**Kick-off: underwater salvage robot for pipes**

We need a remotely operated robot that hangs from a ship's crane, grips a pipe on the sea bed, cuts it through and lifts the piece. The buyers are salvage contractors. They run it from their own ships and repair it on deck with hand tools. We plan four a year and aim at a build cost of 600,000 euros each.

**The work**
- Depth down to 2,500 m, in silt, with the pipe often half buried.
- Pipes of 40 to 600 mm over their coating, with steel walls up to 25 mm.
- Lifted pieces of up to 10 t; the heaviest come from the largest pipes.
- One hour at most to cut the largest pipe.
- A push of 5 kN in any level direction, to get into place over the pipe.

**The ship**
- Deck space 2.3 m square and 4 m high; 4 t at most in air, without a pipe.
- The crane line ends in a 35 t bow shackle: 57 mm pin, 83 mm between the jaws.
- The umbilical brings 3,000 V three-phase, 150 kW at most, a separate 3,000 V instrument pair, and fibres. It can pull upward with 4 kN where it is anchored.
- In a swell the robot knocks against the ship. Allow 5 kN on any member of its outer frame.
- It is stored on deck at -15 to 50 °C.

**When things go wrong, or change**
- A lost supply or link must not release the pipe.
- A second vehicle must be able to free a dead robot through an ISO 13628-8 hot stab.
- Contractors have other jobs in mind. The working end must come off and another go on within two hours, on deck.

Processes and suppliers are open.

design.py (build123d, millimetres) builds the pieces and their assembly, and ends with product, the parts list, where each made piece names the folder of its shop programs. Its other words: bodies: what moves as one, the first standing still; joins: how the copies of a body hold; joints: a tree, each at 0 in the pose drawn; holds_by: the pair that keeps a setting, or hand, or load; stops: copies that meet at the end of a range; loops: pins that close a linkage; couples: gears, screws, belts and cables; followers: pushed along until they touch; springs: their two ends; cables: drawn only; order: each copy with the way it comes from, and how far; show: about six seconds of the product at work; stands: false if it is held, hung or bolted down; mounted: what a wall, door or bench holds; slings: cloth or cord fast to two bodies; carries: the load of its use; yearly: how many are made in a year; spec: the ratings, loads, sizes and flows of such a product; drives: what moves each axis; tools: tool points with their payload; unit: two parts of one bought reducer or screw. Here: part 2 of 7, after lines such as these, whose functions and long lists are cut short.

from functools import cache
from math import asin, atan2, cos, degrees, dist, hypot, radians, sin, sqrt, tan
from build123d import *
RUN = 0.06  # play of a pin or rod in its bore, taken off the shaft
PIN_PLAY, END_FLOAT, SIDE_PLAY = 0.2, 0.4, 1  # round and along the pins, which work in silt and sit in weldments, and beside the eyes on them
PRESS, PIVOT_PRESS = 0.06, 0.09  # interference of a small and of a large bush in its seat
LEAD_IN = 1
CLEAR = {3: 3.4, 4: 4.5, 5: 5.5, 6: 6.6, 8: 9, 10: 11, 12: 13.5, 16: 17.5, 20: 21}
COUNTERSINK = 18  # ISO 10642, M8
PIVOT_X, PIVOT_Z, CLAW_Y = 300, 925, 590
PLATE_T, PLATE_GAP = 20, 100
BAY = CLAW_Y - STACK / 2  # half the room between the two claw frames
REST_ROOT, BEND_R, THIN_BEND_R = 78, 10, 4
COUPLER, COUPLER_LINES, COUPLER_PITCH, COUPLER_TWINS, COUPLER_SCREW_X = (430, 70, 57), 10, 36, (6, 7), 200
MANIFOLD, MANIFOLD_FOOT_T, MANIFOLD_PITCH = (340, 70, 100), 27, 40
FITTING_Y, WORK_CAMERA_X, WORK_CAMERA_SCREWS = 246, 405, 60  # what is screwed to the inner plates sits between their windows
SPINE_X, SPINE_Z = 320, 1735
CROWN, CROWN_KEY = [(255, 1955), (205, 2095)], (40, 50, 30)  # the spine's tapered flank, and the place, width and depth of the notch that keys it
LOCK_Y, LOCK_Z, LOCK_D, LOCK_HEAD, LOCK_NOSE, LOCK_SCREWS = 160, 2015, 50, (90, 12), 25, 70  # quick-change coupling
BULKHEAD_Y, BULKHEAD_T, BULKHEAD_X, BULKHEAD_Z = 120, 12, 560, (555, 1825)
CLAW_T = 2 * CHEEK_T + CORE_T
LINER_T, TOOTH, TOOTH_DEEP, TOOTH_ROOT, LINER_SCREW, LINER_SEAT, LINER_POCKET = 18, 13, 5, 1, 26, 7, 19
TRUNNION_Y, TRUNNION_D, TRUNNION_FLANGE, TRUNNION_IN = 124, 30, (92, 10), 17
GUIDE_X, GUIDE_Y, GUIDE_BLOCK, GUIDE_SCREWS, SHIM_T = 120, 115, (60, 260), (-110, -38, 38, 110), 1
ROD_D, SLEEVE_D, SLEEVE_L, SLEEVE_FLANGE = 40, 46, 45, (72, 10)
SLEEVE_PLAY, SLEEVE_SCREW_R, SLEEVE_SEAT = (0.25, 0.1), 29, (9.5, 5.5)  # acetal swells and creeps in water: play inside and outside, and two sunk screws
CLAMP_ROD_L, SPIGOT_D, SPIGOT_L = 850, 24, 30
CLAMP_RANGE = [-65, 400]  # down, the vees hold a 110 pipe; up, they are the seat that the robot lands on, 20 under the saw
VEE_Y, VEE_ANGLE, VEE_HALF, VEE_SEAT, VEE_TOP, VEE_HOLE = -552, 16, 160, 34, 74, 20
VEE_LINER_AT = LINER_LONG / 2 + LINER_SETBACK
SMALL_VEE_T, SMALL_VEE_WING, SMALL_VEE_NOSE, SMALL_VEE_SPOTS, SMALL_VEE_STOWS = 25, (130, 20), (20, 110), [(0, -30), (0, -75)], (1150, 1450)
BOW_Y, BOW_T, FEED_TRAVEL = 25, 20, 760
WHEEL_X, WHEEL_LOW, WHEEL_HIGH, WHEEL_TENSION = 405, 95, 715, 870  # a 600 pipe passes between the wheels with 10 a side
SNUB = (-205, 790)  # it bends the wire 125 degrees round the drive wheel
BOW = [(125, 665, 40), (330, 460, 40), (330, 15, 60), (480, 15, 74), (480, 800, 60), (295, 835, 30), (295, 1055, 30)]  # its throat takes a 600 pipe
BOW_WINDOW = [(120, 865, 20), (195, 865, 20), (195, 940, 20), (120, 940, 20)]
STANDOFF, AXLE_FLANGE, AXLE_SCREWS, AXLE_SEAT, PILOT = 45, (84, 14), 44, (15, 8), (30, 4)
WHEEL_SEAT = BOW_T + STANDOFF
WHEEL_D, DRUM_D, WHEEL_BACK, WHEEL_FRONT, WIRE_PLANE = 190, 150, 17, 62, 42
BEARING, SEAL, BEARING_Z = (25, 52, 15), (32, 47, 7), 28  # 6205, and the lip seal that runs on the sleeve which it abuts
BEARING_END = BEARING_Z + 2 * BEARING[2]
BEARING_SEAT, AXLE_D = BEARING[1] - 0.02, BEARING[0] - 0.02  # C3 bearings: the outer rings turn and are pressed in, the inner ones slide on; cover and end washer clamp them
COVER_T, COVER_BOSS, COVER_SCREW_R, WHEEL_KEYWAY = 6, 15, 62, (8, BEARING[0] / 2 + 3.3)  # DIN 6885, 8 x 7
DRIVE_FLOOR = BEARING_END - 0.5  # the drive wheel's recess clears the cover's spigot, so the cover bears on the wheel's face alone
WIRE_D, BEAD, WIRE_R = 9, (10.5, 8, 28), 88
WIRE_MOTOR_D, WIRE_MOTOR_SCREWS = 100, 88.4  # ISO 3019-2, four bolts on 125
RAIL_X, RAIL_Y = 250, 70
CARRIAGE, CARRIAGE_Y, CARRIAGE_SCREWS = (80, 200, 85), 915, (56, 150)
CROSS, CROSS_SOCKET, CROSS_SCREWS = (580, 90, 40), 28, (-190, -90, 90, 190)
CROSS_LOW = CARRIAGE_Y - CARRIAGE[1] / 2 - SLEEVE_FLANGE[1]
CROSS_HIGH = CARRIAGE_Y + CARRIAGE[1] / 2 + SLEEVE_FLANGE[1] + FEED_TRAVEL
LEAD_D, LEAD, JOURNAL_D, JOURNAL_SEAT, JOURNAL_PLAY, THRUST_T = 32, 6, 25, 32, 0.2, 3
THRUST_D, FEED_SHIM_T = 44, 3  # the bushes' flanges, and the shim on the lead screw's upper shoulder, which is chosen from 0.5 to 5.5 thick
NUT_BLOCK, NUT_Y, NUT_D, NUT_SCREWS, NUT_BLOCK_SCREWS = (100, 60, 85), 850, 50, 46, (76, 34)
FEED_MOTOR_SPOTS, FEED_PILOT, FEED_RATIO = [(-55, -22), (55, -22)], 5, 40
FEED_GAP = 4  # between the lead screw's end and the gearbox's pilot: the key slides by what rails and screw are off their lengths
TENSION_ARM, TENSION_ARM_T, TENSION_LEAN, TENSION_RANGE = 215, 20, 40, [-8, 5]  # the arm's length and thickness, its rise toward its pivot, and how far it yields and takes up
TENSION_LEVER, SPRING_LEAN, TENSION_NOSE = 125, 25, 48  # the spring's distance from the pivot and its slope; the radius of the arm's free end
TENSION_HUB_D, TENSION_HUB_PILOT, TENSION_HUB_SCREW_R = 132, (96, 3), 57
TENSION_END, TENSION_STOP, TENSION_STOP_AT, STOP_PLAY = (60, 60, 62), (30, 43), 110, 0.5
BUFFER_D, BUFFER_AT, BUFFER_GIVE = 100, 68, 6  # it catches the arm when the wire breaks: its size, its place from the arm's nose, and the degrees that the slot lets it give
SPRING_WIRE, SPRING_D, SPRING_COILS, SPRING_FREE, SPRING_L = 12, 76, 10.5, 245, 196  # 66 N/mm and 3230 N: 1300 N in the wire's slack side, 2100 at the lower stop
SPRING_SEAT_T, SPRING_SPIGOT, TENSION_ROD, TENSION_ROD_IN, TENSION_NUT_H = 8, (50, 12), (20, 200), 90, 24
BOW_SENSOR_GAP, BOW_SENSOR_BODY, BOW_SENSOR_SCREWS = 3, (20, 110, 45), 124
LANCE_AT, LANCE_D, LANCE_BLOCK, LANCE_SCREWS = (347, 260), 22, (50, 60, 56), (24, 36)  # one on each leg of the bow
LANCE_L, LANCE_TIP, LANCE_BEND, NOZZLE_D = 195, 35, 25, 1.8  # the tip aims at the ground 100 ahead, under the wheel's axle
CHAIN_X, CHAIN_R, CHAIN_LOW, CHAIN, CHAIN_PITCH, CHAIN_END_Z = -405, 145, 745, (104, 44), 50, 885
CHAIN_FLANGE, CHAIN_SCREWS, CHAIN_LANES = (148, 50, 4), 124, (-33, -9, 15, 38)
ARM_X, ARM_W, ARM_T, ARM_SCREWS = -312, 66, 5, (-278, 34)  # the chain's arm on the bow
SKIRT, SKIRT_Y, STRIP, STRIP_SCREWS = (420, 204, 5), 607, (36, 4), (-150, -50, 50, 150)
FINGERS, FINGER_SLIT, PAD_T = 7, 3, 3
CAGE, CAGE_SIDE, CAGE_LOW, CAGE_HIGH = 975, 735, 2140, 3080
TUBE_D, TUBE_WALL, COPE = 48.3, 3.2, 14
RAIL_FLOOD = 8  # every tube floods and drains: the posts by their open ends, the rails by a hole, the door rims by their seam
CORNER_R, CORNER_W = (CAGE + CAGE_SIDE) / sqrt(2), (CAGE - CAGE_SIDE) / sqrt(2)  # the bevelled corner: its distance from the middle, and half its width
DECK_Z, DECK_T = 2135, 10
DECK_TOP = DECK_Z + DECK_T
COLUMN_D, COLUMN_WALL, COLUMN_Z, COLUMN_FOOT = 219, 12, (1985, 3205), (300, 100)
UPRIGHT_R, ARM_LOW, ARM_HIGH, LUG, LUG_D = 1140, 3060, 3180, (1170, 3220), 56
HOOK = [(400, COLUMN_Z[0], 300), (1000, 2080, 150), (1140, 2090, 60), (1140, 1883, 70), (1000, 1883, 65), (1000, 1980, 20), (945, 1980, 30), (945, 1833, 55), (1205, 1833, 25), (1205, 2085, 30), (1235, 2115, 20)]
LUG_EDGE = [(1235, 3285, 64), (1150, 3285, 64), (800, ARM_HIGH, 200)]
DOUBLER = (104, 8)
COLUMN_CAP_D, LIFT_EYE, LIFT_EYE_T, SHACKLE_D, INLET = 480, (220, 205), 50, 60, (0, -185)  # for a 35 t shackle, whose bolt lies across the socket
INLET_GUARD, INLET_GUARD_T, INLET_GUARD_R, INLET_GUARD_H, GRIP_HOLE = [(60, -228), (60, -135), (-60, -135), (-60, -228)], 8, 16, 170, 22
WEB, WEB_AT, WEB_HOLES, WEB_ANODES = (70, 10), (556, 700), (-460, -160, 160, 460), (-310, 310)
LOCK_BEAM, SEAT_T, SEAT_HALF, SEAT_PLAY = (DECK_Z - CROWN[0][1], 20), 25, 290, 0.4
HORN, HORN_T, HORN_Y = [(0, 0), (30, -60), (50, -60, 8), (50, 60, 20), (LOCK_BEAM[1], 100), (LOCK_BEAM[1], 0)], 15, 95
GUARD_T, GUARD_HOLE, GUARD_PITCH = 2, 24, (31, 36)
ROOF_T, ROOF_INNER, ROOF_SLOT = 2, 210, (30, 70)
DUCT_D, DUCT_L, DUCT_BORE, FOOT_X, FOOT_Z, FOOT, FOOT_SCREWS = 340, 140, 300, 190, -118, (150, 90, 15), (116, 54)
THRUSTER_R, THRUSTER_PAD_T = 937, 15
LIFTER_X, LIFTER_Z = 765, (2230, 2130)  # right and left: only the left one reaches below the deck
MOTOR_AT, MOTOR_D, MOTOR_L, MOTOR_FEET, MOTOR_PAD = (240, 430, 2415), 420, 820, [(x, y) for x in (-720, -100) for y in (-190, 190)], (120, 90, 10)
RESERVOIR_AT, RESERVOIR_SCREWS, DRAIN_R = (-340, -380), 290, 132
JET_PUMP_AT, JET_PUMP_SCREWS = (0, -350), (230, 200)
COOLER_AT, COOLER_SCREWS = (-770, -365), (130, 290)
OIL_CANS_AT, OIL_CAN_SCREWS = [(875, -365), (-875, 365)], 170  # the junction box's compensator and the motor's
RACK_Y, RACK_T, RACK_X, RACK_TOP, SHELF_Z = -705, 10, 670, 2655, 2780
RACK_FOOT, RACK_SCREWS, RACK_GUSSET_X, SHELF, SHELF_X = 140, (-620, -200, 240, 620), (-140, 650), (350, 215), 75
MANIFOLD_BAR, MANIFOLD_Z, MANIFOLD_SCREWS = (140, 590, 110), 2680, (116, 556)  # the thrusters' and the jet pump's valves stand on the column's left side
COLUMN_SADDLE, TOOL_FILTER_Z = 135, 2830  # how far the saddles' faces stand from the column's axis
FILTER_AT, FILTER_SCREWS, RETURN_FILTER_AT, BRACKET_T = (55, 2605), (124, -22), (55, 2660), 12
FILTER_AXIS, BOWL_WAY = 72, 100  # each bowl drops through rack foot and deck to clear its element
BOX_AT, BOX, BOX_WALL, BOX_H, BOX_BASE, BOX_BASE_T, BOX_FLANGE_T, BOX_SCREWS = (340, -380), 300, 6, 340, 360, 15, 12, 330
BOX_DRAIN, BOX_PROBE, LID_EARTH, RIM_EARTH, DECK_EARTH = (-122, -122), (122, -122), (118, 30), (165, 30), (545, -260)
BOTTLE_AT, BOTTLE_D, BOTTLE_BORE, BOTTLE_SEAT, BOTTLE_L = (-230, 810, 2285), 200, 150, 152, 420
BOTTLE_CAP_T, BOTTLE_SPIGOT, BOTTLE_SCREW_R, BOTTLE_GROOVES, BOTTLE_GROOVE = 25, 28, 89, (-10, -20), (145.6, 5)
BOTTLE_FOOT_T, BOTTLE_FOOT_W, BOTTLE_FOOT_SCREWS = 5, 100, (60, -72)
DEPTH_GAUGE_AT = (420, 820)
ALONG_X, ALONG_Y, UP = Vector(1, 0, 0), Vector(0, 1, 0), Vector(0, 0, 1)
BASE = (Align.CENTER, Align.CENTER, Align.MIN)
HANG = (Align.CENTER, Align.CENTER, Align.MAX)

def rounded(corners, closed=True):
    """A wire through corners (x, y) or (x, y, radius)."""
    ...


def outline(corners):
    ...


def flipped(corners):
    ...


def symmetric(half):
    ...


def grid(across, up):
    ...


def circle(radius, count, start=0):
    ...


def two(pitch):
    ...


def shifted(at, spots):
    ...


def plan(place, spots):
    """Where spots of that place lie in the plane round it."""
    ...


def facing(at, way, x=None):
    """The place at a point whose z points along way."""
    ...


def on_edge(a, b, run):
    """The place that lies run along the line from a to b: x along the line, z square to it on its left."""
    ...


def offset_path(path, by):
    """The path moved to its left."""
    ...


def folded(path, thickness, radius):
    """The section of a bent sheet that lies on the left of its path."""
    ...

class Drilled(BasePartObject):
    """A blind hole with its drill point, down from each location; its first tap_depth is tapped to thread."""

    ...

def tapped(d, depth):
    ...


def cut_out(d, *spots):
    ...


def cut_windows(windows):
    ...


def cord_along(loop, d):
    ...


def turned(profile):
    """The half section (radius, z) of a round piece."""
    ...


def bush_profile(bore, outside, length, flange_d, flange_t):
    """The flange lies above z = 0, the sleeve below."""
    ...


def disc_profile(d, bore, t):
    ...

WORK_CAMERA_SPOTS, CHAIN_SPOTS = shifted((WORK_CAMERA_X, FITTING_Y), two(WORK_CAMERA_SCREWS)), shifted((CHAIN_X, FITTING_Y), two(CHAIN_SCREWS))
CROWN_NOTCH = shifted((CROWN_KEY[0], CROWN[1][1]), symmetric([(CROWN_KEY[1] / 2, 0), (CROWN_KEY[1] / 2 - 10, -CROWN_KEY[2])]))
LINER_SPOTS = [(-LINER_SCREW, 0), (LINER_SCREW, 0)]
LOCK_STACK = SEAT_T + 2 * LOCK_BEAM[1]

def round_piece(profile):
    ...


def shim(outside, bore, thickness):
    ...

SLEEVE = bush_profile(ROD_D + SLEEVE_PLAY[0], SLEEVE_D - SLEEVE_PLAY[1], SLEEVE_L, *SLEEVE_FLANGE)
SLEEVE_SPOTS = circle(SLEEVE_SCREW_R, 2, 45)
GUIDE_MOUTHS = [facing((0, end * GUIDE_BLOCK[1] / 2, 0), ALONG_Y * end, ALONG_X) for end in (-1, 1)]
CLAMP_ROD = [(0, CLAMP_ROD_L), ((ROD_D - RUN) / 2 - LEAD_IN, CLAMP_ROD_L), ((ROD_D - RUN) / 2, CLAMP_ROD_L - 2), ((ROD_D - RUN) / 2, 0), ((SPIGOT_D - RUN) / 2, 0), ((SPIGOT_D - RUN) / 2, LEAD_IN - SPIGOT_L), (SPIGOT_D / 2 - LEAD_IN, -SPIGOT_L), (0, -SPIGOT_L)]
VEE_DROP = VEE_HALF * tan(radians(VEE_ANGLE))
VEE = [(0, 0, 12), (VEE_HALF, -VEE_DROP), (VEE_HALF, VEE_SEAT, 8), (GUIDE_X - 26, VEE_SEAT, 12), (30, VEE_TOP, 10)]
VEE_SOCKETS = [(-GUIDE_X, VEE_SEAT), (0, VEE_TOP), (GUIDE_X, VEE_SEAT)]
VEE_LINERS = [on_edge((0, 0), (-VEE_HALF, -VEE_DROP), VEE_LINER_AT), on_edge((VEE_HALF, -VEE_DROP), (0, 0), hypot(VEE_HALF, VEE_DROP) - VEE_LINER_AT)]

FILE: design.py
def make_guide_block():
    with BuildPart() as block:
        with Locations((0, 0, SHIM_T / 2)):
            Box(*GUIDE_BLOCK, PLATE_GAP - SHIM_T)
        with Locations(GUIDE_MOUTHS[1]):
            Hole(SLEEVE_D / 2)
        with Locations(*GUIDE_MOUTHS), Locations(*SLEEVE_SPOTS):
            tapped(5, 10)
        with Locations(*[facing((0, y, z), UP * z) for y in GUIDE_SCREWS for z in (SHIM_T - PLATE_GAP / 2, PLATE_GAP / 2)]):
            tapped(10, 17)
    return block.part


def make_guide_shim():
    """Chosen to fill the welded gap beside its guide block"""
    with BuildPart() as shim:
        with BuildSketch():
            RectangleRounded(*GUIDE_BLOCK, 3)
            cut_out(CLEAR[10], *[(0, y) for y in GUIDE_SCREWS])
        extrude(amount=SHIM_T)
    return shim.part


def make_guide_bush():
    with BuildPart() as bush:
        revolve(turned(SLEEVE), Axis.Z)
        with Locations(Pos(0, 0, SLEEVE_FLANGE[1])), Locations(*SLEEVE_SPOTS):
            CounterBoreHole(CLEAR[5] / 2, SLEEVE_SEAT[0] / 2, SLEEVE_SEAT[1])
    return bush.part


def make_clamp_rod():
    with BuildPart() as rod:
        revolve(turned(CLAMP_ROD), Axis.Z)
        with Locations(facing((0, SPIGOT_D / 2, -SPIGOT_L / 2), ALONG_Y)):
            Hole(CLEAR[10] / 2)
    return rod.part


def make_vee_block():
    with BuildPart() as block:
        with BuildSketch():
            add(outline(symmetric(VEE)))
            cut_out(VEE_HOLE, (-62, 24), (62, 24))
        extrude(amount=CLAW_T / 2, both=True)
        with Locations(*[facing((x, y, 0), ALONG_Y) for x, y in VEE_SOCKETS]):
            Drilled(SPIGOT_D, SPIGOT_L + 2)
        with Locations(*[(x, y - SPIGOT_L / 2, CLAW_T / 2) for x, y in VEE_SOCKETS]):
            Hole(5)
            Hole(CLEAR[10] / 2, CLAW_T / 2)
        with Locations(*[place * Pos(*spot) for place in VEE_LINERS for spot in LINER_SPOTS]):
            tapped(10, 16)
    return block.part


SMALL_VEE_FACES = [on_edge((0, 0), (-VEE_HALF, -VEE_DROP), 0), on_edge((0, 0), (VEE_HALF, -VEE_DROP), 0) * Rot(180, 0, 0)]
SMALL_VEE_SEATS = [face * Pos(VEE_LINER_AT + LINER_SCREW, 0, SMALL_VEE_WING[1]) for face in SMALL_VEE_FACES]


def make_small_vee():
    """For pipes of 32 to 110 it is screwed under a vee block in place of the liners, and reaches down between the shut claws"""
    (length, thick), (half, reach) = SMALL_VEE_WING, SMALL_VEE_NOSE
    root, tip, end, ridge = ((SMALL_VEE_FACES[1] * Pos(run, 0, out)).position for run, out in ((50, thick), (length, thick), (length, 0), (10, 0)))
    with BuildPart() as vee:
        with BuildSketch():
            add(outline(symmetric([(0, -reach, 3), (half, -reach - half / 2), (root.X, root.Y, 20), (tip.X, tip.Y, 4), (end.X, end.Y), (ridge.X, ridge.Y)])))
            cut_out(CLEAR[10], *SMALL_VEE_SPOTS)
        extrude(amount=SMALL_VEE_T / 2, both=True)
        with Locations(*SMALL_VEE_SEATS):
            Hole(CLEAR[10] / 2, thick + 1)
    return vee.part


CLAMP_GLAND, CLAMP_TOP, CLAMP_PISTON = -159, 410, (55, 35)  # from the trunnions; how far in the piston's travel starts, and its length
CLAMP_STROKE = CLAMP_RANGE[1] - CLAMP_RANGE[0]
CLAMP_PORTS = [(x, CLAMP_TOP + 75, 0) for x in (-18, 18)]


def rod_along_y(d, start, end, x=0, mode=Mode.ADD):
    with Locations(facing((x, start, 0), ALONG_Y)):
        Cylinder(d / 2, end - start, align=BASE, mode=mode)


def make_clamp_cylinder():
    """Origin between the trunnion sockets, y up."""
    with BuildPart() as barrel:
        rod_along_y(62, CLAMP_GLAND, CLAMP_TOP)
        Box(76, 70, PLATE_GAP - 2 * SIDE_PLAY)
        with Locations((0, CLAMP_TOP + 28, 0)):
            Box(72, 60, 62)
        rod_along_y(10, 30, CLAMP_TOP, 33)
        for x, y, _ in CLAMP_PORTS:
            rod_along_y(20, y - 20, y, x)
        rod_along_y(50, CLAMP_GLAND + CLAMP_PISTON[0], CLAMP_GLAND + sum(CLAMP_PISTON) + CLAMP_STROKE, mode=Mode.SUBTRACT)
        rod_along_y(28 + RUN, CLAMP_GLAND, CLAMP_GLAND + 80, mode=Mode.SUBTRACT)
        with Locations(*[facing((0, 0, side * PLATE_GAP / 2), UP * side) for side in (-1, 1)]):
            Cylinder(TRUNNION_D / 2, TRUNNION_IN + SIDE_PLAY, align=HANG, mode=Mode.SUBTRACT)
    return barrel.part


def make_clamp_piston_rod():
    """Origin at the shoulder that bears on the vee block."""
    piston = CLAMP_GLAND + CLAMP_PISTON[0] - CLAMP_RANGE[0] + TRUNNION_Y - VEE_Y - VEE_TOP
    with BuildPart() as rod:
        rod_along_y(28, 0, piston)
        rod_along_y(44, 0, 12)
        rod_along_y(50 - RUN, piston, piston + CLAMP_PISTON[1])
        rod_along_y(SPIGOT_D - RUN, -SPIGOT_L, 0)
        with Locations((0, -SPIGOT_L / 2)):
            Hole(CLEAR[10] / 2)
    return rod.part


# ======================================================================== Wire saw
IDLERS = [(-WHEEL_X, WHEEL_LOW), (WHEEL_X, WHEEL_LOW), (WHEEL_X, WHEEL_HIGH), SNUB]
DRIVE_WHEEL = (-WHEEL_X, WHEEL_HIGH)
AXLE_SPOTS = grid(AXLE_SCREWS, AXLE_SCREWS)
CARRIAGE_SPOTS = [(side * RAIL_X + x, CARRIAGE_Y + y) for side in (-1, 1) for x, y in grid(*CARRIAGE_SCREWS)]
NUT_BLOCK_SPOTS = [(x, NUT_Y + y) for x, y in grid(*NUT_BLOCK_SCREWS)]
TENSION_PIVOT = Pos(0, WHEEL_TENSION) * Rot(0, 0, TENSION_LEAN) * Pos(TENSION_ARM, 0)  # the arm's place: the wheel lies along its -x
SPRING_LINE = Rot(0, 0, SPRING_LEAN - TENSION_LEAN) * Pos(0, TENSION_LEVER)  # in the arm: the spring ends here, and lies along -x
SPRING_SLACK = SPRING_FREE - SPRING_L
MOVING_END = SPRING_LINE * Pos(SPRING_SEAT_T + TENSION_END[0] / 2, 0)
FIXED_END = SPRING_LINE * Pos(-SPRING_L - SPRING_SEAT_T - TENSION_NUT_H - SPRING_SLACK - TENSION_END[0] / 2, 0)
TENSION_HUB_SPOTS, STOP_SPOT = circle(TENSION_HUB_SCREW_R, 4, 45), (-TENSION_STOP_AT, 0)
ARM_BACK = [(-30, TENSION_HUB_D / 2 + 2), (-TENSION_ARM - TENSION_NOSE, TENSION_NOSE)]  # the edge that meets the buffer, from hub to nose
ARM_TAPER = degrees(atan2(ARM_BACK[0][1] - ARM_BACK[1][1], ARM_BACK[0][0] - ARM_BACK[1][0]))
POST_SPOTS = [STOP_SPOT, *plan(Rot(0, 0, -TENSION_RANGE[1]) * Pos(*ARM_BACK[1]) * Rot(0, 0, ARM_TAPER), [(BUFFER_AT, BUFFER_D / 2)])]  # one post in the arm's slot, and one for the buffer
BOW_SENSOR_AT = TENSION_PIVOT * Pos(-TENSION_ARM - TENSION_NOSE - BOW_SENSOR_GAP - BOW_SENSOR_BODY[0] / 2, 0)
LANCE_SPOTS = [(LANCE_SCREWS[0], y) for y, _ in two(LANCE_SCREWS[1])]
STRIP_Y = SKIRT[1] / 2 - STRIP[0] / 2
FINGER_XS = [(k - (FINGERS - 1) / 2) * SKIRT[0] / FINGERS for k in range(FINGERS)]
BOW_SENSOR_SPOTS, ARM_SPOTS = [(0, y) for y, _ in two(BOW_SENSOR_SCREWS)], [(ARM_SCREWS[0], CHAIN_END_Z + y) for y, _ in two(ARM_SCREWS[1])]
RAIL_Z = BOW_Y - RAIL_Y  # the rails and the lead screw lie behind the bow
LEAD_SHOULDER = CROSS_HIGH - CROSS_LOW - THRUST_T - END_FLOAT - FEED_SHIM_T  # the screw's upper shoulder, above the lower cross block
CARRIAGE_MOUTHS = [facing((0, end * CARRIAGE[1] / 2, RAIL_Z), ALONG_Y * end, ALONG_X) for end in (-1, 1)]
WIRE_GROOVE_R = 5.5
AXLE = [(0, BEARING_END - 0.5), (AXLE_D / 2 - 1, BEARING_END - 0.5), (AXLE_D / 2, BEARING_END - 1.5), (AXLE_D / 2, AXLE_FLANGE[1]),
        (AXLE_FLANGE[0] / 2, AXLE_FLANGE[1]), (AXLE_FLANGE[0] / 2, 0), ((PILOT[0] - RUN) / 2, 0), ((PILOT[0] - RUN) / 2, 1 - PILOT[1]), (PILOT[0] / 2 - 0.5, 0.5 - PILOT[1]), (0, 0.5 - PILOT[1])]
AXLE_SPACER = [(PILOT[0] / 2 + 0.5, STANDOFF), (AXLE_FLANGE[0] / 2, STANDOFF), (AXLE_FLANGE[0] / 2, 0), (PILOT[0] / 2, 0), (PILOT[0] / 2, STANDOFF - 0.5)]
WHEEL_RIM = [(DRUM_D / 2 - 1, WHEEL_FRONT), (DRUM_D / 2, WHEEL_FRONT - 2), (DRUM_D / 2, WHEEL_BACK + 5), (WHEEL_D / 2 - 4, WHEEL_BACK + 5), (WHEEL_D / 2 - 4, WHEEL_BACK)]
HUB_BORE = [(SEAL[1] / 2 + 0.5, WHEEL_BACK), (SEAL[1] / 2, WHEEL_BACK + 1), (SEAL[1] / 2, WHEEL_BACK + 8), (22, WHEEL_BACK + 8), (22, BEARING_Z), (BEARING_SEAT / 2, BEARING_Z), (BEARING_SEAT / 2, WHEEL_FRONT - 2.5), (BEARING_SEAT / 2 + 0.5, WHEEL_FRONT - 2), (29.2, WHEEL_FRONT - 2), (29.2, WHEEL_FRONT)]
IDLER_WHEEL = [*WHEEL_RIM, *HUB_BORE]
HUB_SPIGOT_R, HUB_RECESS_R = (TENSION_HUB_PILOT[0] - PIN_PLAY) / 2, AXLE_FLANGE[0] / 2 + 2
TENSION_HUB = [(TENSION_HUB_D / 2 - 1, WHEEL_FRONT), (TENSION_HUB_D / 2, WHEEL_FRONT - 1), (TENSION_HUB_D / 2, 0), (HUB_SPIGOT_R, 0), (HUB_SPIGOT_R, 0.5 - TENSION_HUB_PILOT[1]), (HUB_SPIGOT_R - 0.5, -TENSION_HUB_PILOT[1]),
               (HUB_RECESS_R, -TENSION_HUB_PILOT[1]), (HUB_RECESS_R, WHEEL_BACK), *HUB_BORE]
DRIVE_WHEEL_BODY = [*WHEEL_RIM, (BEARING[0] / 2 + 0.5, WHEEL_BACK), (BEARING[0] / 2, WHEEL_BACK + 0.5), (BEARING[0] / 2, DRIVE_FLOOR), (BEARING[1] / 2, DRIVE_FLOOR), (BEARING[1] / 2, WHEEL_FRONT)]
WHEEL_LINER = [(DRUM_D / 2, WHEEL_FRONT), (WHEEL_D / 2 - 1, WHEEL_FRONT), (WHEEL_D / 2 - 1, WHEEL_BACK + 5), (DRUM_D / 2, WHEEL_BACK + 5)]
COVER_TOP = WHEEL_FRONT + COVER_T
WHEEL_COVER, HUB_COVER = ([(0, COVER_TOP + COVER_BOSS), (22, COVER_TOP + COVER_BOSS), (25, COVER_TOP + COVER_BOSS - 3), (25, COVER_TOP), (d / 2 - 1, COVER_TOP), (d / 2, COVER_TOP - 1), (d / 2, WHEEL_FRONT), ((BEARING_SEAT - RUN) / 2, WHEEL_FRONT),
                           ((BEARING_SEAT - RUN) / 2, BEARING_END + 0.5), (BEARING[1] / 2 - 0.5, BEARING_END), (21, BEARING_END), (21, COVER_TOP + 5), (0, COVER_TOP + 5)] for d in (WHEEL_D, TENSION_HUB_D))
COVER_SPOTS, HUB_COVER_SPOTS = (circle(r, 3, 75) for r in (COVER_SCREW_R, TENSION_HUB_SCREW_R))
STOP_POST, BUFFER = disc_profile(TENSION_STOP[0], 0, TENSION_STOP[1]), disc_profile(BUFFER_D, *TENSION_STOP)
END_WASHER = disc_profile(33, CLEAR[10], 3)
SPRING_SEAT = bush_profile(CLEAR[TENSION_ROD[0]], SPRING_SPIGOT[0], SPRING_SPIGOT[1], SPRING_D, SPRING_SEAT_T)
FEED_BUSH = bush_profile(JOURNAL_D, JOURNAL_SEAT + PRESS, 25, THRUST_D, THRUST_T)


def make_saw_bow():
    with BuildPart() as bow:
        with BuildSketch():
            add(outline(symmetric(BOW)))
            cut_windows([BOW_WINDOW])
            cut_out(WIRE_MOTOR_D + 1, DRIVE_WHEEL)
            cut_out(10, *[(DRIVE_WHEEL[0] + x, DRIVE_WHEEL[1] + y) for x, y in grid(WIRE_MOTOR_SCREWS, WIRE_MOTOR_SCREWS)])
            cut_out(8, *[(u + x, v + y) for u, v in IDLERS for x, y in AXLE_SPOTS], *ARM_SPOTS)
            cut_out(8, *plan(TENSION_PIVOT, AXLE_SPOTS), *plan(TENSION_PIVOT * FIXED_END, AXLE_SPOTS), *symmetric(shifted(LANCE_AT, LANCE_SPOTS)))
            cut_out(12, *plan(TENSION_PIVOT, POST_SPOTS))
            cut_out(5, *plan(BOW_SENSOR_AT, BOW_SENSOR_SPOTS))
            cut_out(6, *[(x, SKIRT_Y + STRIP_Y) for x in STRIP_SCREWS])
            cut_out(CLEAR[10], *CARRIAGE_SPOTS)
        extrude(amount=BOW_T)
        with Locations(Pos(0, 0, BOW_T)), Locations(*NUT_BLOCK_SPOTS):
            CounterSinkHole(CLEAR[8] / 2, COUNTERSINK / 2, counter_sink_angle=90)
    return bow.part


def make_carriage_block():
    with BuildPart() as block:
        Box(*CARRIAGE, align=HANG)
        with Locations(CARRIAGE_MOUTHS[1]):
            Hole(SLEEVE_D / 2)
        with Locations(*CARRIAGE_MOUTHS), Locations(*SLEEVE_SPOTS):
            tapped(5, 10)
        with Locations(*grid(*CARRIAGE_SCREWS)):
            tapped(10, 22.5)
    return block.part


def make_nut_block():
    with BuildPart() as block:
        Box(*NUT_BLOCK, align=HANG)
        with Locations(*grid(*NUT_BLOCK_SCREWS)):
            tapped(8, 17)
        with Locations(facing((0, NUT_BLOCK[1] / 2, RAIL_Z), ALONG_Y, ALONG_X)):
            Hole(NUT_D / 2)
            with Locations(*grid(NUT_SCREWS, NUT_SCREWS)):
                tapped(6, 15)
    return block.part


def make_cross_block():
    """Origin on the lead screw, z = 0 toward the carriage; +y bears on the bulkhead."""
    back = BULKHEAD_Y - RAIL_Y
    with BuildPart() as block:
        with Locations((0, back - CROSS[1] / 2)):
            Box(*CROSS, align=HANG)
        Hole(JOURNAL_SEAT / 2)
        with GridLocations(2 * RAIL_X, 0, 2, 1):
            Hole(ROD_D / 2, CROSS_SOCKET)
        with Locations(*[facing((x, y, -CROSS[2]), -UP) for x, y in FEED_MOTOR_SPOTS]):
            tapped(8, 17)
        with Locations(*[facing((x, back, -CROSS[2] / 2), ALONG_Y) for x in CROSS_SCREWS]):
            tapped(12, 26)
    return block.part


def make_feed_bush():
    return round_piece(FEED_BUSH)


def make_feed_shim():
    """Chosen on the bench to leave the lead screw 0.2 to 0.7 of end play, whatever the lengths of rails and screw; it runs on the upper bush's flange"""
    return shim(THRUST_D, JOURNAL_D + 0.5, FEED_SHIM_T)


def make_tension_arm():
    """Origin on its pivot, in the face that carries hub, wheel and spring; it yields until its slot ends on the stop post, and takes up until its back meets the buffer"""
    nose, side, reach = TENSION_ARM + TENSION_NOSE, ARM_BACK[0][1], TENSION_END[0] / 2 + 4
    lever = [(*corner, 8) for corner in plan(MOVING_END, [(reach, reach), (-reach, reach)])]
    short = degrees(STOP_PLAY / TENSION_STOP_AT)
    with BuildPart() as arm:
        with BuildSketch():
            add(outline([(-nose, -TENSION_NOSE, 44), (side - 6, -side - 2, 60), *lever, (*ARM_BACK[0], 40), (*ARM_BACK[1], 44)]))
            SlotArc(Edge.make_circle(TENSION_STOP_AT, start_angle=180 + TENSION_RANGE[0] + short, end_angle=180 + TENSION_RANGE[1] + BUFFER_GIVE - short), TENSION_STOP[0] + 2 * STOP_PLAY, mode=Mode.SUBTRACT)
            cut_out(TENSION_HUB_PILOT[0], (0, 0))
            cut_out(CLEAR[8], *TENSION_HUB_SPOTS)
            cut_out(PILOT[0], (-TENSION_ARM, 0))
            cut_out(8, *shifted((-TENSION_ARM, 0), AXLE_SPOTS), *plan(MOVING_END, AXLE_SPOTS))
        extrude(amount=-TENSION_ARM_T)
    return arm.part


def make_tension_hub():
    """It turns on the same axle, seal and bearings as the wheels, which lie in the wire's plane"""
    with BuildPart() as hub:
        revolve(turned(TENSION_HUB), Axis.Z)
        with Locations(*[facing((x, y, 0), -UP) for x, y in TENSION_HUB_SPOTS], *[Pos(x, y, WHEEL_FRONT) for x, y in HUB_COVER_SPOTS]):
            tapped(8, 17)
    return hub.part

def make_tension_end():
    """One on the arm and one on the bow hold the spring along x, in the wire's plane"""
    with BuildPart() as block:
        Box(*TENSION_END, align=BASE)
        with Locations(facing((TENSION_END[0] / 2, 0, WIRE_PLANE), ALONG_X)):
            Hole(TENSION_ROD[0] / 2)
        with Locations(Pos(0, 0, TENSION_END[2])), Locations(*AXLE_SPOTS):
            Hole(CLEAR[8] / 2)
    return block.part


def make_tension_stop():
    with BuildPart() as post:
        revolve(turned(STOP_POST), Axis.Z)
        Hole(CLEAR[12] / 2)
    return post.part


def make_tension_buffer():
    """Cast polyurethane of 80 Shore A, bonded to its post"""
    return round_piece(BUFFER)


def make_spring_seat():
    return round_piece(SPRING_SEAT)


def make_tension_spring():
    return ring(SPRING_D - 2 * SPRING_WIRE, SPRING_D, SPRING_L)


def make_tension_rod():
    with BuildPart() as rod:
        Cylinder(TENSION_ROD[0] / 2, TENSION_ROD[1], align=HANG)
        chamfer(rod.edges().group_by(Axis.Z)[0], 0.6)
    return rod.part


BOW_SENSOR_PLUG = facing((-24, 40, 14), -ALONG_X)


def make_bow_sensor():
    """It reads the arm's end beside it: the further the wire bows in the cut, the lower that stands."""
    with BuildPart() as sensor:
        extrude(foot_plate((21, BOW_SENSOR_SCREWS + 14), BOW_SENSOR_SPOTS, 5), 4)
        Box(*BOW_SENSOR_BODY, align=BASE)
        with Locations(BOW_SENSOR_PLUG):
            Cylinder(6, 15, align=HANG)
    return sensor.part


def make_wheel_axle():
    with BuildPart() as axle:
        revolve(turned(AXLE), Axis.Z)
        with Locations((0, 0, AXLE[0][1])):
            tapped(10, 20)
        with Locations(Pos(0, 0, AXLE_FLANGE[1])), Locations(*AXLE_SPOTS):
            CounterBoreHole(CLEAR[8] / 2, AXLE_SEAT[0] / 2, AXLE_SEAT[1])
    return axle.part


def make_axle_spacer():
    with BuildPart() as spacer:
        revolve(turned(AXLE_SPACER), Axis.Z)
        with Locations(*AXLE_SPOTS):
            Hole(CLEAR[8] / 2)
    return spacer.part


def make_seal_sleeve():
    r, high = SEAL[0] / 2, BEARING_Z - AXLE_FLANGE[1]
    return round_piece([(BEARING[0] / 2, 0), (r, 0), (r, high - 1.5), (r - 0.4, high), (BEARING[0] / 2, high)])


def wheel(profile, keyed):
    with BuildPart() as body:
        revolve(turned(profile), Axis.Z)
        with Locations(Pos(0, 0, WHEEL_FRONT)), Locations(*COVER_SPOTS):
            tapped(8, 17)
        if keyed:
            Box(WHEEL_KEYWAY[1], WHEEL_KEYWAY[0], DRIVE_FLOOR, align=(Align.MIN, Align.CENTER, Align.MIN), mode=Mode.SUBTRACT)
    return body.part


def make_idler_wheel():
    return wheel(IDLER_WHEEL, False)


def make_drive_wheel():
    return wheel(DRIVE_WHEEL_BODY, True)


def make_wheel_liner():
    with BuildPart() as ring:
        revolve(turned(WHEEL_LINER), Axis.Z)
        with BuildSketch(Plane.XZ):
            with Locations((WIRE_R - WIRE_D / 2 + WIRE_GROOVE_R + 10, WIRE_PLANE)):
                SlotCenterToCenter(20, 2 * WIRE_GROOVE_R)
        revolve(axis=Axis.Z, mode=Mode.SUBTRACT)
    return ring.part


def hub_cover(profile, spots):
    with BuildPart() as cover:
        revolve(turned(profile), Axis.Z)
        with Locations(Pos(0, 0, COVER_TOP)), Locations(*spots):
            Hole(CLEAR[8] / 2)
        Hole(12)  # M24 x 1.5, to fill the hub with oil
    return cover.part


def make_wheel_cover():
    return hub_cover(WHEEL_COVER, COVER_SPOTS)


def make_tension_hub_cover():
    return hub_cover(HUB_COVER, HUB_COVER_SPOTS)


def make_hub_plug():
    """Its diaphragm lets the sea's pressure reach the oil behind the lip seal."""
    return screw_plug(24, 9, (29, 5), 12)


def make_end_washer():
    return round_piece(END_WASHER)


def make_skirt():
    """A rubber flap across the bow's throat keeps the slurry from the lead screw; it is slit into fingers, which fold back along the pipe."""
    with BuildPart() as flap:
        with BuildSketch():
            RectangleRounded(*SKIRT[:2], 6)
            cut_out(CLEAR[6], *[(x, STRIP_Y) for x in STRIP_SCREWS])
            with Locations(*[((a + b) / 2, -STRIP[0] - 6) for a, b in zip(FINGER_XS, FINGER_XS[1:])]):
                SlotOverall(SKIRT[1], FINGER_SLIT, 90, mode=Mode.SUBTRACT)
        extrude(amount=SKIRT[2])
    return flap.part


def make_skirt_pad():
    """Each finger ends in a soft wear pad: 8 thick together, they pass between pipe and cross block."""
    with BuildPart() as pad:
        with BuildSketch():
            RectangleRounded(SKIRT[0] / FINGERS - 2 * FINGER_SLIT, STRIP[0], 6)
            cut_out(10, (0, 0))
        extrude(amount=PAD_T)
    return pad.part


def make_skirt_strip():
    with BuildPart() as strip:
        with BuildSketch():
            RectangleRounded(SKIRT[0], STRIP[0], 6)
            cut_out(CLEAR[6], *[(x, 0) for x in STRIP_SCREWS])
        extrude(amount=STRIP[1])
    return strip.part


def wire_corners(wheels):
    """Where the straight spans of a loop meet; each wheel is (centre, 1 if it lies inside the loop and -1 if outside)."""
    normals = []
    for (a, side), (b, next_side) in zip(wheels, wheels[1:] + wheels[:1]):
        heading = atan2(b[1] - a[1], b[0] - a[0]) - asin((next_side - side) * WIRE_R / dist(a, b))
        normals.append(Vector(-sin(heading), cos(heading)))
    corners = [Vector(*at) - (before + after) * (side * WIRE_R / (1 + before.dot(after))) for (at, side), before, after in zip(wheels, normals[-1:] + normals, normals)]
    return [(corner.X, corner.Y, WIRE_R) for corner in corners]


def make_diamond_wire():
    """A loop round the six wheels, with the tensioner in its slack side."""
    loop = rounded(wire_corners([(at, -1 if at is SNUB else 1) for at in (*IDLERS[:3], (0, WHEEL_TENSION), SNUB, DRIVE_WHEEL)]))
    with BuildPart() as wire:
        cord_along(loop, WIRE_D)
        spans = loop.edges().filter_by(GeomType.LINE)
        with Locations(*[facing(span @ (run / span.length), span % 0) for span in spans for run in range(BEAD[2], int(span.length) - 20, BEAD[2])]):
            Cylinder(BEAD[0] / 2, BEAD[1])
    return wire.part


def make_feed_rail():
    with BuildPart() as rail:
        Cylinder((ROD_D - RUN) / 2, CROSS_HIGH - CROSS_LOW + 2 * CROSS_SOCKET, align=BASE)
        chamfer(rail.edges().filter_by(GeomType.CIRCLE), LEAD_IN)
    return rail.part


def make_lead_screw():
    """Origin on the lower cross block; the upper journal is bored and keyed for the motor's shaft."""
    span, journal = CROSS_HIGH - CROSS_LOW, (JOURNAL_D - JOURNAL_PLAY) / 2
    top = span + CROSS[2] - FEED_PILOT - FEED_GAP
    with BuildPart() as screw:
        revolve(turned([(0, -25), (journal, -25), (journal, THRUST_T), (LEAD_D / 2, THRUST_T), (LEAD_D / 2, LEAD_SHOULDER), (journal, LEAD_SHOULDER), (journal, top), (8, top), (8, top - 30), (0, top - 30)]), Axis.Z)
        with Locations((0, 0, top)):
            Box(10.3, 5, 30, align=(Align.MIN, Align.CENTER, Align.MAX), mode=Mode.SUBTRACT)
    return screw.part


def make_lead_nut():
    with BuildPart() as nut:
        revolve(turned(bush_profile(LEAD_D + 0.1, NUT_D - RUN, 55, 80, 12)), Axis.Z)
        with Locations(*grid(NUT_SCREWS, NUT_SCREWS)):
            Hole(CLEAR[6] / 2)
    return nut.part


WORM_AT = (0, 32, 45)
FEED_PORTS, FEED_PLUG = [facing((x, -14, WORM_AT[2]), -ALONG_Y) for x in (-112, -140)], facing((-42, 0, 93), -ALONG_X)
GEAR_OIL_PORT = facing((60, -2, 62), ALONG_X)


def make_feed_motor():
    """A worm gearbox on its flange, with the orbital motor on the worm, the turn counter on top and a port for its compensator"""
    with BuildPart() as motor:
        extrude(foot_plate((134, 74), FEED_MOTOR_SPOTS, 8), 10)
        revolve(turned([(0, 5), (42, 5), (42, 80), (25, 80), (25, 105), (0, 105)]), Axis.Z)
        revolve(facing(WORM_AT, -ALONG_X) * turned([(0, -48), (24, -48), (24, 50), (31, 50), (31, 160), (0, 160)]), Axis(WORM_AT, ALONG_X))
        Cylinder((JOURNAL_SEAT - RUN) / 2, FEED_PILOT, align=HANG)
        with Locations(*FEED_PORTS, FEED_PLUG, GEAR_OIL_PORT):
            Cylinder(9, 24, align=HANG)
        revolve(turned([(0, -FEED_PILOT), (8.03, -FEED_PILOT), (8.03, 10), (12.03, 10), (12.03, 40), (0, 40)]), Axis.Z, mode=Mode.SUBTRACT)
    return motor.part


def keyed_shaft(profile, d, key, middle):
    """A round shaft with the keyway for key (width, height, length) on its +x side."""
    with BuildPart() as shaft:
        revolve(turned(profile), Axis.Z)
        with BuildSketch(Plane(key_place(d, key, middle))):
            SlotOverall(key[2], key[0])
        extrude(amount=key[1], mode=Mode.SUBTRACT)
    return shaft.part


def key_place(d, key, middle):
    return facing((d / 2 - KEY_DEPTH[key[0]], 0, middle), ALONG_X, UP)


KEY_DEPTH = {5: 3, 8: 4, 18: 7}
FEED_KEY, WIRE_KEY = (16, (5, 5, 20), -19), (BEARING[0], (8, 7, 32), WHEEL_SEAT - BOW_T + 37)
MOTOR_KEY = (60, (18, 11, 70), 45)


def make_feed_motor_shaft():
    return keyed_shaft([(0, -32), (7.99, -32), (7.99, 10), (12, 10), (12, 40), (0, 40)], *FEED_KEY)


WIRE_PORTS = [facing((x, 125, 26), ALONG_Y) for x in CHAIN_LANES]  # A, B, the case drain and the speed pick-up's plug


def make_wire_motor():
    """A plug-in motor: its flange and port block lie on the bow's front, and its case passes through."""
    with BuildPart() as motor:
        with BuildSketch():
            RectangleRounded(118, 118, 14)
            cut_out(CLEAR[10], *grid(WIRE_MOTOR_SCREWS, WIRE_MOTOR_SCREWS))
        extrude(amount=15)
        revolve(turned([(0, -215), (42, -215), (46, -205), (46, -120), (WIRE_MOTOR_D / 2, -110), (WIRE_MOTOR_D / 2, 28), (36, STANDOFF + 11), (16.03, STANDOFF + 11), (16.03, -20), (0, -20)]), Axis.Z)
        with Locations((0, 60, 0)):
            Box(56, 40, 38, align=BASE)
        with Locations((0, 88, 0)):
            Box(104, 34, 42, align=BASE)
        for port, d in zip(WIRE_PORTS, (22, 22, 22, 14)):
            with Locations(port):
                Cylinder(d / 2, 22, align=HANG)
        Cylinder(16.03, STANDOFF + 11, align=BASE, mode=Mode.SUBTRACT)
    return motor.part


def make_wire_motor_shaft():
    seat, end, r = STANDOFF + WHEEL_BACK, STANDOFF + DRIVE_FLOOR - 1, AXLE_D / 2
    with BuildPart() as shaft:
        add(keyed_shaft([(0, -20), (16, -20), (16, seat), (r, seat), (r, end), (0, end)], *WIRE_KEY))
        with Locations((0, 0, end)):
            Hole(5, 22)
    return shaft.part


CHAIN_OUT = CHAIN_R + CHAIN[1] / 2 + CHAIN_FLANGE[2]  # from the middle of the loop to the face of each flange
CHAIN_Y = CHAIN_OUT - BAY
CHAIN_ENDS = [(-CHAIN_R, PIVOT_Z + FITTING_Y - CHAIN_LOW), (CHAIN_R, CHAIN_END_Z - CHAIN_LOW)]  # the fixed one and the one on the saw
CHAIN_WAYS = [[*((x, 0, 22) for x in CHAIN_LANES), (3, 16, 10)],  # place and size of oil A, B and drain, the jetting water and the sensor lead; the last two fork on the saw
              [*((x, 0, 22) for x in CHAIN_LANES[:3]), *((CHAIN_LANES[3], y, 18) for y in (-11, 11)), *((3, y, 10) for y in (16, -16))]]
CHAIN_PORTS = [[Pos(x, y + aside, z + CHAIN_FLANGE[1] / 2 + 20) for x, aside, _ in ways] for ways, (y, z) in zip(CHAIN_WAYS, CHAIN_ENDS)]
ARM_REACH = BOW_Y - BOW_T - CHAIN_Y - CHAIN_OUT - ARM_T
CHAIN_ARM = [(CHAIN_X - CHAIN_FLANGE[0] / 2, ARM_REACH), (ARM_X, ARM_REACH), (ARM_X, 0), (ARM_SCREWS[0] + 20, 0)]


def make_hose_chain():
    """Origin in the middle of its loop."""
    (wide, high), ((_, fixed), (_, moving)) = CHAIN, CHAIN_ENDS
    path = [(CHAIN_R, moving), (CHAIN_R, -CHAIN_R), (-CHAIN_R, -CHAIN_R), (-CHAIN_R, fixed)]
    line, core = Plane.YZ * rounded([(*corner, CHAIN_R - 1) for corner in path], closed=False), high - 14
    with BuildPart() as chain:
        extrude(Plane.YZ * folded(offset_path(path, -core / 2), core, CHAIN_R - 1 - core / 2), wide / 2 - 6, both=True)
        with Locations(*[facing(line @ (run / line.length), line % (run / line.length), ALONG_X) for run in range(CHAIN_PITCH, int(line.length) - 40, CHAIN_PITCH)]):
            Box(wide, high, 0.6 * CHAIN_PITCH)
        for (y, z), side in zip(CHAIN_ENDS, (-1, 1)):
            with Locations((0, y, z)):
                Box(wide, high, CHAIN_FLANGE[1])
            with BuildSketch(Plane(facing((0, side * CHAIN_OUT, z), ALONG_Y * -side, ALONG_X))):
                add(foot_plate(CHAIN_FLANGE[:2], two(CHAIN_SCREWS), 6))
            extrude(amount=CHAIN_FLANGE[2])
        for ports, ways in zip(CHAIN_PORTS, CHAIN_WAYS):
            for port, (_, _, d) in zip(ports, ways):
                with Locations(port):
                    Cylinder(d / 2, 22, align=HANG)
    return chain.part


def make_chain_arm():
    """It reaches over the wire from the bow, and holds the chain's end in front of the drive wheel"""
    with BuildPart() as arm:
        extrude(folded(CHAIN_ARM, ARM_T, BEND_R), ARM_W / 2, both=True)
        with Locations(*[facing((x, ARM_T, y - CHAIN_END_Z), ALONG_Y) for x, y in ARM_SPOTS]):
            Hole(CLEAR[8] / 2, ARM_T)
        with Locations(*[facing((x, ARM_REACH + ARM_T, 0), ALONG_Y) for x, _ in CHAIN_SPOTS]):
            Hole(CLEAR[6] / 2, ARM_T)
    return arm.part


COUPLER_IN = [((k - (COUPLER_LINES - 1) / 2) * COUPLER_PITCH, 0, COUPLER[2] + 30) for k in range(COUPLER_LINES)]
COUPLER_OUT = [(x, COUPLER[1] / 2 + 18, COUPLER[2] - 14) for x, _, _ in COUPLER_IN]
COUPLER_OUT += [(*COUPLER_OUT[k][:2], 17) for k in COUPLER_TWINS]  # lines that feed two cylinders have a second outlet


def make_multi_coupler():
    with BuildPart() as plate:
        Box(*COUPLER, align=BASE)
        with Locations(*COUPLER_IN):
            Cylinder(11, 32, align=HANG)
        with Locations(*[facing(port, ALONG_Y) for port in COUPLER_OUT]):
            Cylinder(10, 20, align=HANG)
        with GridLocations(2 * COUPLER_SCREW_X, 0, 2, 1):
            Hole(CLEAR[8] / 2)
    return plate.part


MANIFOLD_IN = [facing((x, MANIFOLD[1] / 2 + 18, 28), ALONG_Y) for x in (-MANIFOLD_PITCH, MANIFOLD_PITCH, 3 * MANIFOLD_PITCH)]  # A, B and the sensors' plug
MANIFOLD_OUT = [facing(((k - 3.5) * MANIFOLD_PITCH, MANIFOLD[1] / 2 + 18, 75), ALONG_Y) for k in range(8)]  # A and B of each claw
HOT_STAB = facing((0, MANIFOLD[1] / 2, MANIFOLD[2] + 25), -ALONG_Y)


def make_claw_manifold():
    """Its flow divider keeps the four claws in step; the funnel on top takes the hot stab of a second vehicle, which opens them without the robot's power"""
    with BuildPart() as block:
        extrude(foot_plate(COUPLER[:2], two(2 * COUPLER_SCREW_X), 8), MANIFOLD_FOOT_T)
        Box(*MANIFOLD, align=BASE)
        with Locations(*MANIFOLD_IN, *MANIFOLD_OUT):
            Cylinder(10, 20, align=HANG)
        revolve(HOT_STAB * turned([(0, 0), (32, 0), (32, 112), (55, 140), (51, 143), (17.5, 110), (17.5, 8), (0, 8)]), Axis(HOT_STAB))  # ISO 13628-8, 35 bore
    return block.part


NOZZLE_PORT = facing((0, LANCE_BLOCK[1] / 2 + 22, 0), ALONG_Y)


def make_jet_nozzle():
    """Origin on the lance's axis, level with the middle of its block, which is turned over for the other leg. It washes the sea bed away ahead of the leg and its wheel as the saw comes down"""
    r, knee = LANCE_D / 2, Vector(0, -LANCE_L)
    tip = facing(knee, Vector(sin(radians(LANCE_BEND)), -cos(radians(LANCE_BEND))))
    with BuildPart() as lance:
        with Locations((LANCE_BLOCK[0] / 2 - r - 3, 0)):
            Box(*LANCE_BLOCK)
        rod_along_y(LANCE_D, -LANCE_L, NOZZLE_PORT.position.Y)
        with Locations(knee):
            Sphere(r + 2)
        revolve(tip * turned([(0, 0), (r - 1, 0), (r - 1, LANCE_TIP - 12), (6, LANCE_TIP), (0, LANCE_TIP)]), Axis(tip))
        rod_along_y(10, -LANCE_L - 2, NOZZLE_PORT.position.Y, mode=Mode.SUBTRACT)
        with Locations(tip):
            Cylinder(NOZZLE_D / 2, LANCE_TIP, align=BASE, mode=Mode.SUBTRACT)
        with Locations(*LANCE_SPOTS):
            Hole(CLEAR[8] / 2)
    return lance.part


# ======================================================================== Platform frame
TUBE_R = TUBE_D / 2
CORNER_GAP = PLATE_T / 2 * sqrt(2)  # how far short of a diagonal an edge ends that meets a corner plate
FOOT_SPOTS = grid(*FOOT_SCREWS)


def make_corner_plate():
    """x outward from the column, y up from the floor."""
    r = COLUMN_D / 2
    with BuildPart() as plate:
        with BuildSketch():
            add(outline([(r, COLUMN_Z[0]), *HOOK, *LUG_EDGE, (r, ARM_HIGH), (r, ARM_LOW), (UPRIGHT_R, ARM_LOW, 30), (UPRIGHT_R, DECK_Z), (r, DECK_Z)]))
            cut_out(LUG_D, LUG)
            cut_out(18, (930, ARM_HIGH - 15))
            cut_out(56, (240, DECK_Z - 75), (570, DECK_Z - 60), *[(x, (ARM_LOW + ARM_HIGH) / 2) for x in range(250, 700, 140)])
        extrude(amount=PLATE_T)
    return plate.part


def make_lug_doubler():
    with BuildPart() as doubler:
        with BuildSketch():
            Circle(DOUBLER[0] / 2)
            cut_out(LUG_D, (0, 0))
        extrude(amount=DOUBLER[1])
    return doubler.part


def round_tube(d, wall, start, end, copes=()):
    with BuildPart() as tube:
        with BuildSketch(Plane.XY.offset(start)):
            Circle(d / 2)
            Circle(d / 2 - wall, mode=Mode.SUBTRACT)
        extrude(amount=end - start)
        for z in copes:
            with Locations(facing((0, 0, z), ALONG_Y)):
                Cylinder(d / 2, 2 * d, mode=Mode.SUBTRACT)
        if copes:
            with Locations(facing((0, d, (start + end) / 2), ALONG_Y)):
                Hole(RAIL_FLOOD / 2, 2 * d)
    return tube.part


def make_column():
    return round_tube(COLUMN_D, COLUMN_WALL, *COLUMN_Z)


def make_column_foot():
    """It ties the corner plates' lower edges across the column's thin wall."""
    with BuildPart() as foot:
        with BuildSketch():
            Circle(COLUMN_FOOT[0] / 2)
            cut_out(COLUMN_FOOT[1], (0, 0))
        extrude(amount=PLATE_T)
    return foot.part


SADDLE_SCREW_SPOTS = two(MANIFOLD_SCREWS[0])


def make_column_saddle():
    """Welded to the column, y outward; two carry the thruster manifold and one the tool filter"""
    with BuildPart() as saddle:
        with BuildSketch():
            Rectangle(MANIFOLD_BAR[0], COLUMN_SADDLE, align=(Align.CENTER, Align.MIN))
            Circle(COLUMN_D / 2, mode=Mode.SUBTRACT)
        extrude(amount=PLATE_T / 2, both=True)
        with Locations(*[facing((x, COLUMN_SADDLE, 0), ALONG_Y) for x, _ in SADDLE_SCREW_SPOTS]):
            tapped(10, 23)
    return saddle.part


def make_post():
    return round_tube(TUBE_D, TUBE_WALL, CAGE_LOW - 25, CAGE_HIGH + 25)


def make_long_rail():
    return round_tube(TUBE_D, TUBE_WALL, COPE - CAGE_SIDE, CAGE_SIDE - COPE, (-CAGE_SIDE, CAGE_SIDE))


def make_short_rail():
    return round_tube(TUBE_D, TUBE_WALL, PLATE_T / 2, CORNER_W - COPE, (CORNER_W,))


INLET_SPOTS = [(INLET[0] + x, INLET[1] + y) for x, y in grid(64, 44)]


def make_column_cap():
    with BuildPart() as cap:
        with BuildSketch():
            Circle(COLUMN_CAP_D / 2)
            cut_out(46, INLET)
            cut_out(30, (62, 0))
            cut_out(8, *INLET_SPOTS)
        extrude(amount=PLATE_T)
    return cap.part


def make_lift_eye():
    w, h = LIFT_EYE
    with BuildPart() as eye:
        with BuildSketch():
            add(outline(symmetric([(w / 2, 0), (75, h, 74)])))
            cut_out(SHACKLE_D, (0, h - 85))
        extrude(amount=LIFT_EYE_T)
    return eye.part


def make_socket_guard():
    """It keeps the shackle off the umbilical's plug; the stocking that takes the umbilical's pull is shackled into its holes"""
    with BuildPart() as guard:
        extrude(folded(INLET_GUARD[::-1], INLET_GUARD_T, INLET_GUARD_R), INLET_GUARD_H, dir=UP)
        with Locations(facing((INLET_GUARD[0][0] + INLET_GUARD_T, INLET[1] - 5, INLET_GUARD_H - 35), ALONG_X)):
            Hole(GRIP_HOLE / 2)
    return guard.part


RACK_SPOTS = [(x, RACK_Y + y) for x in RACK_SCREWS for y in (-55, 45)]
BOTTLE_FEET = [BOTTLE_AT[0] - BOTTLE_CAP_T, BOTTLE_AT[0] + BOTTLE_L + BOTTLE_CAP_T]
BOTTLE_SPOTS = [(x + side * 40, BOTTLE_AT[1] + y) for x, side in zip(BOTTLE_FEET, (-1, 1)) for y in (-BOTTLE_FOOT_SCREWS[0] / 2, BOTTLE_FOOT_SCREWS[0] / 2)]
DECK_SPOTS = [*RACK_SPOTS, *BOTTLE_SPOTS, *shifted(RESERVOIR_AT, grid(RESERVOIR_SCREWS, RESERVOIR_SCREWS)), *shifted(JET_PUMP_AT, grid(*JET_PUMP_SCREWS)), *shifted(BOX_AT, grid(BOX_SCREWS, BOX_SCREWS))]
OIL_CAN_SPOTS = [(0, y) for y, _ in two(OIL_CAN_SCREWS)]
DECK_SPOTS += shifted(COOLER_AT, grid(*COOLER_SCREWS)) + [spot for at in OIL_CANS_AT for spot in shifted(at, OIL_CAN_SPOTS)]
BOWL_SPOTS = [(FILTER_AT[0], RACK_Y - RACK_T - FILTER_AXIS), (RETURN_FILTER_AT[0], RACK_Y + FILTER_AXIS)]
DEPTH_GAUGE_SPOTS = shifted(DEPTH_GAUGE_AT, [(-30, 0), (30, 0)])
DECK_SLOTS = [  # x, y, length, width, angle
    *[(x, y, 210, 50, 0) for x in (-560, -280, 0, 280, 560) for y in (-885, 900)],
    *[(x, -815, 210, 50, 0) for x in (-560, -280, 280, 560)],
    *[(x, y, 240, 90, 90) for x in (-770, -650, 650, 770) for y in (-365, 365)],
    *[(x, 430, 260, 100, 90) for x in (-290, -150, 0)],
    *[(x, 0, 220, 110, 90) for x in (-450, -205, 205, 450)],
    (0, -630, 320, 120, 0), (-340, -380, 220, 170, 0), (-180, 620, 420, 90, 0), (380, 620, 240, 90, 0),
]


def make_deck():
    edge, bevel, half = CAGE - TUBE_R, CORNER_R - TUBE_R, PLATE_T / 2 + 0.2
    end = bevel * sqrt(2) - edge
    with BuildPart() as deck:
        with BuildSketch():
            add(outline(symmetric([(end, -edge), (edge, -end), (edge, end), (end, edge)])))
            with PolarLocations(UPRIGHT_R + 50, 4, 45):
                Rectangle(100, 2 * half, mode=Mode.SUBTRACT)
            with PolarLocations(LIFTER_X + 100, 2):
                SlotCenterToCenter(200, 2 * FOOT_X, mode=Mode.SUBTRACT)
            Circle(COLUMN_D / 2 + 0.15, mode=Mode.SUBTRACT)
            for x, y, length, width, angle in DECK_SLOTS:
                with Locations((x, y)):
                    SlotOverall(length, width, angle, mode=Mode.SUBTRACT)
            cut_out(10, *DECK_SPOTS)
            cut_out(8, *DEPTH_GAUGE_SPOTS)
            cut_out(6, DECK_EARTH)
            cut_out(BOWL_WAY, BOWL_SPOTS[0])
            cut_out(50, *shifted(BOX_AT, [BOX_DRAIN]))
            cut_out(CLEAR[16], *shifted(MOTOR_AT, MOTOR_FEET))
        extrude(amount=DECK_T)
    return deck.part


def mitred_bar(near, section, holes):
    """A flat bar under the deck between two corner plates: x along it, y outward from its face that lies near from the middle, z up, with 0 at the deck's underside."""
    high, thick = section
    with BuildPart() as bar:
        with BuildSketch():
            Polygon(*symmetric([(near - CORNER_GAP, 0), (near + thick - CORNER_GAP, thick)]), align=None)
        extrude(amount=-high)
        for x, z, d in holes:
            with Locations(facing((x, thick, z), ALONG_Y)):
                Hole(d / 2)
    return bar.part


def make_inner_web():
    return mitred_bar(WEB_AT[0], WEB, [(x, -WEB[0] / 2, 30) for x in WEB_HOLES])


def make_outer_web():
    return mitred_bar(WEB_AT[1], WEB, [(x, -WEB[0] / 2, 30) for x in WEB_HOLES] + [(x, -WEB[0] / 2, 8) for x in WEB_ANODES])


LOCK_NEAR = [SPINE_X - LOCK_STACK / 2, SPINE_X + SEAT_T / 2]
LOCK_HOLES = [(x, LOCK_Z - DECK_Z, LOCK_D) for x in (-LOCK_Y, LOCK_Y)]


def make_inner_coupling_beam():
    return mitred_bar(LOCK_NEAR[0], LOCK_BEAM, LOCK_HOLES)


def make_outer_coupling_beam():
    return mitred_bar(LOCK_NEAR[1], LOCK_BEAM, LOCK_HOLES + [(x + aside, z, 8) for x, z, _ in LOCK_HOLES for aside, _ in two(LOCK_SCREWS)])


def make_spine_seat():
    """Between two coupling beams: its flanks lead the spine's crown in from 50 aside, its top stops it with the pin holes in line, and its tooth bars a head that is turned round.
    It is welded at its two ends only, clear of the spine"""
    (right, _), *crown, (left, _) = offset_path(CROWN + CROWN_NOTCH + flipped(CROWN), -SEAT_PLAY)
    low = CROWN[0][1]
    with BuildPart() as seat:
        with BuildSketch():
            add(outline([(right, low, 15), *((*corner, 5) for corner in crown), (left, low, 15), (-SEAT_HALF, low), (-SEAT_HALF, DECK_Z), (SEAT_HALF, DECK_Z), (SEAT_HALF, low)]))
        extrude(amount=SEAT_T)
    return seat.part


def make_guide_horn():
    """Origin on the edge of the slot, x outward: it leads the spine in from 30 aside"""
    with BuildPart() as horn:
        extrude(outline(HORN), HORN_T / 2, both=True)
    return horn.part


GUARD = (CORNER_W - TUBE_R - PLATE_T / 2, CAGE_HIGH - CAGE_LOW - TUBE_D)


GUARD_SPOTS = [[((i - 1.5) * GUARD_PITCH[0], (j - 11.5 + (i % 2 - 0.5) / 2) * GUARD_PITCH[1]) for j in range(24)] for i in range(4)]

def make_corner_guard():
    with BuildPart() as guard:
        with BuildSketch():
            Rectangle(*GUARD)
            cut_out(GUARD_HOLE, *[spot for column in GUARD_SPOTS for spot in column])
        extrude(amount=GUARD_T)
    return guard.part


def make_roof_sheet():
    """y outward from the column."""
    edge, bevel = CAGE - TUBE_R, (CORNER_R - TUBE_R) * sqrt(2)
    width, pitch = ROOF_SLOT
    with BuildPart() as roof:
        with BuildSketch():
            add(outline(symmetric([(ROOF_INNER - CORNER_GAP, ROOF_INNER), ((bevel - CORNER_GAP) / 2, (bevel + CORNER_GAP) / 2), (bevel - edge, edge)])))
            for x in range(-9 * pitch, 10 * pitch, pitch):
                start = max(abs(x) + 90, ROOF_INNER + 50)
                for a, b in ((start, 570), (max(start, 610), edge - 50)):
                    if b - a > 2 * width:
                        with Locations((x, (a + b) / 2)):
                            SlotOverall(b - a, width, 90, mode=Mode.SUBTRACT)
        extrude(amount=ROOF_T)
    return roof.part


def make_thruster_pad():
    with BuildPart() as pad:
        with BuildSketch():
            RectangleRounded(FOOT[0] + 10, FOOT[1] + 10, 8)
            cut_out(12, *FOOT_SPOTS)
        extrude(amount=THRUSTER_PAD_T)
    return pad.part


LIFTER_FEET = [z - FOOT_Z - DECK_TOP for z in LIFTER_Z]
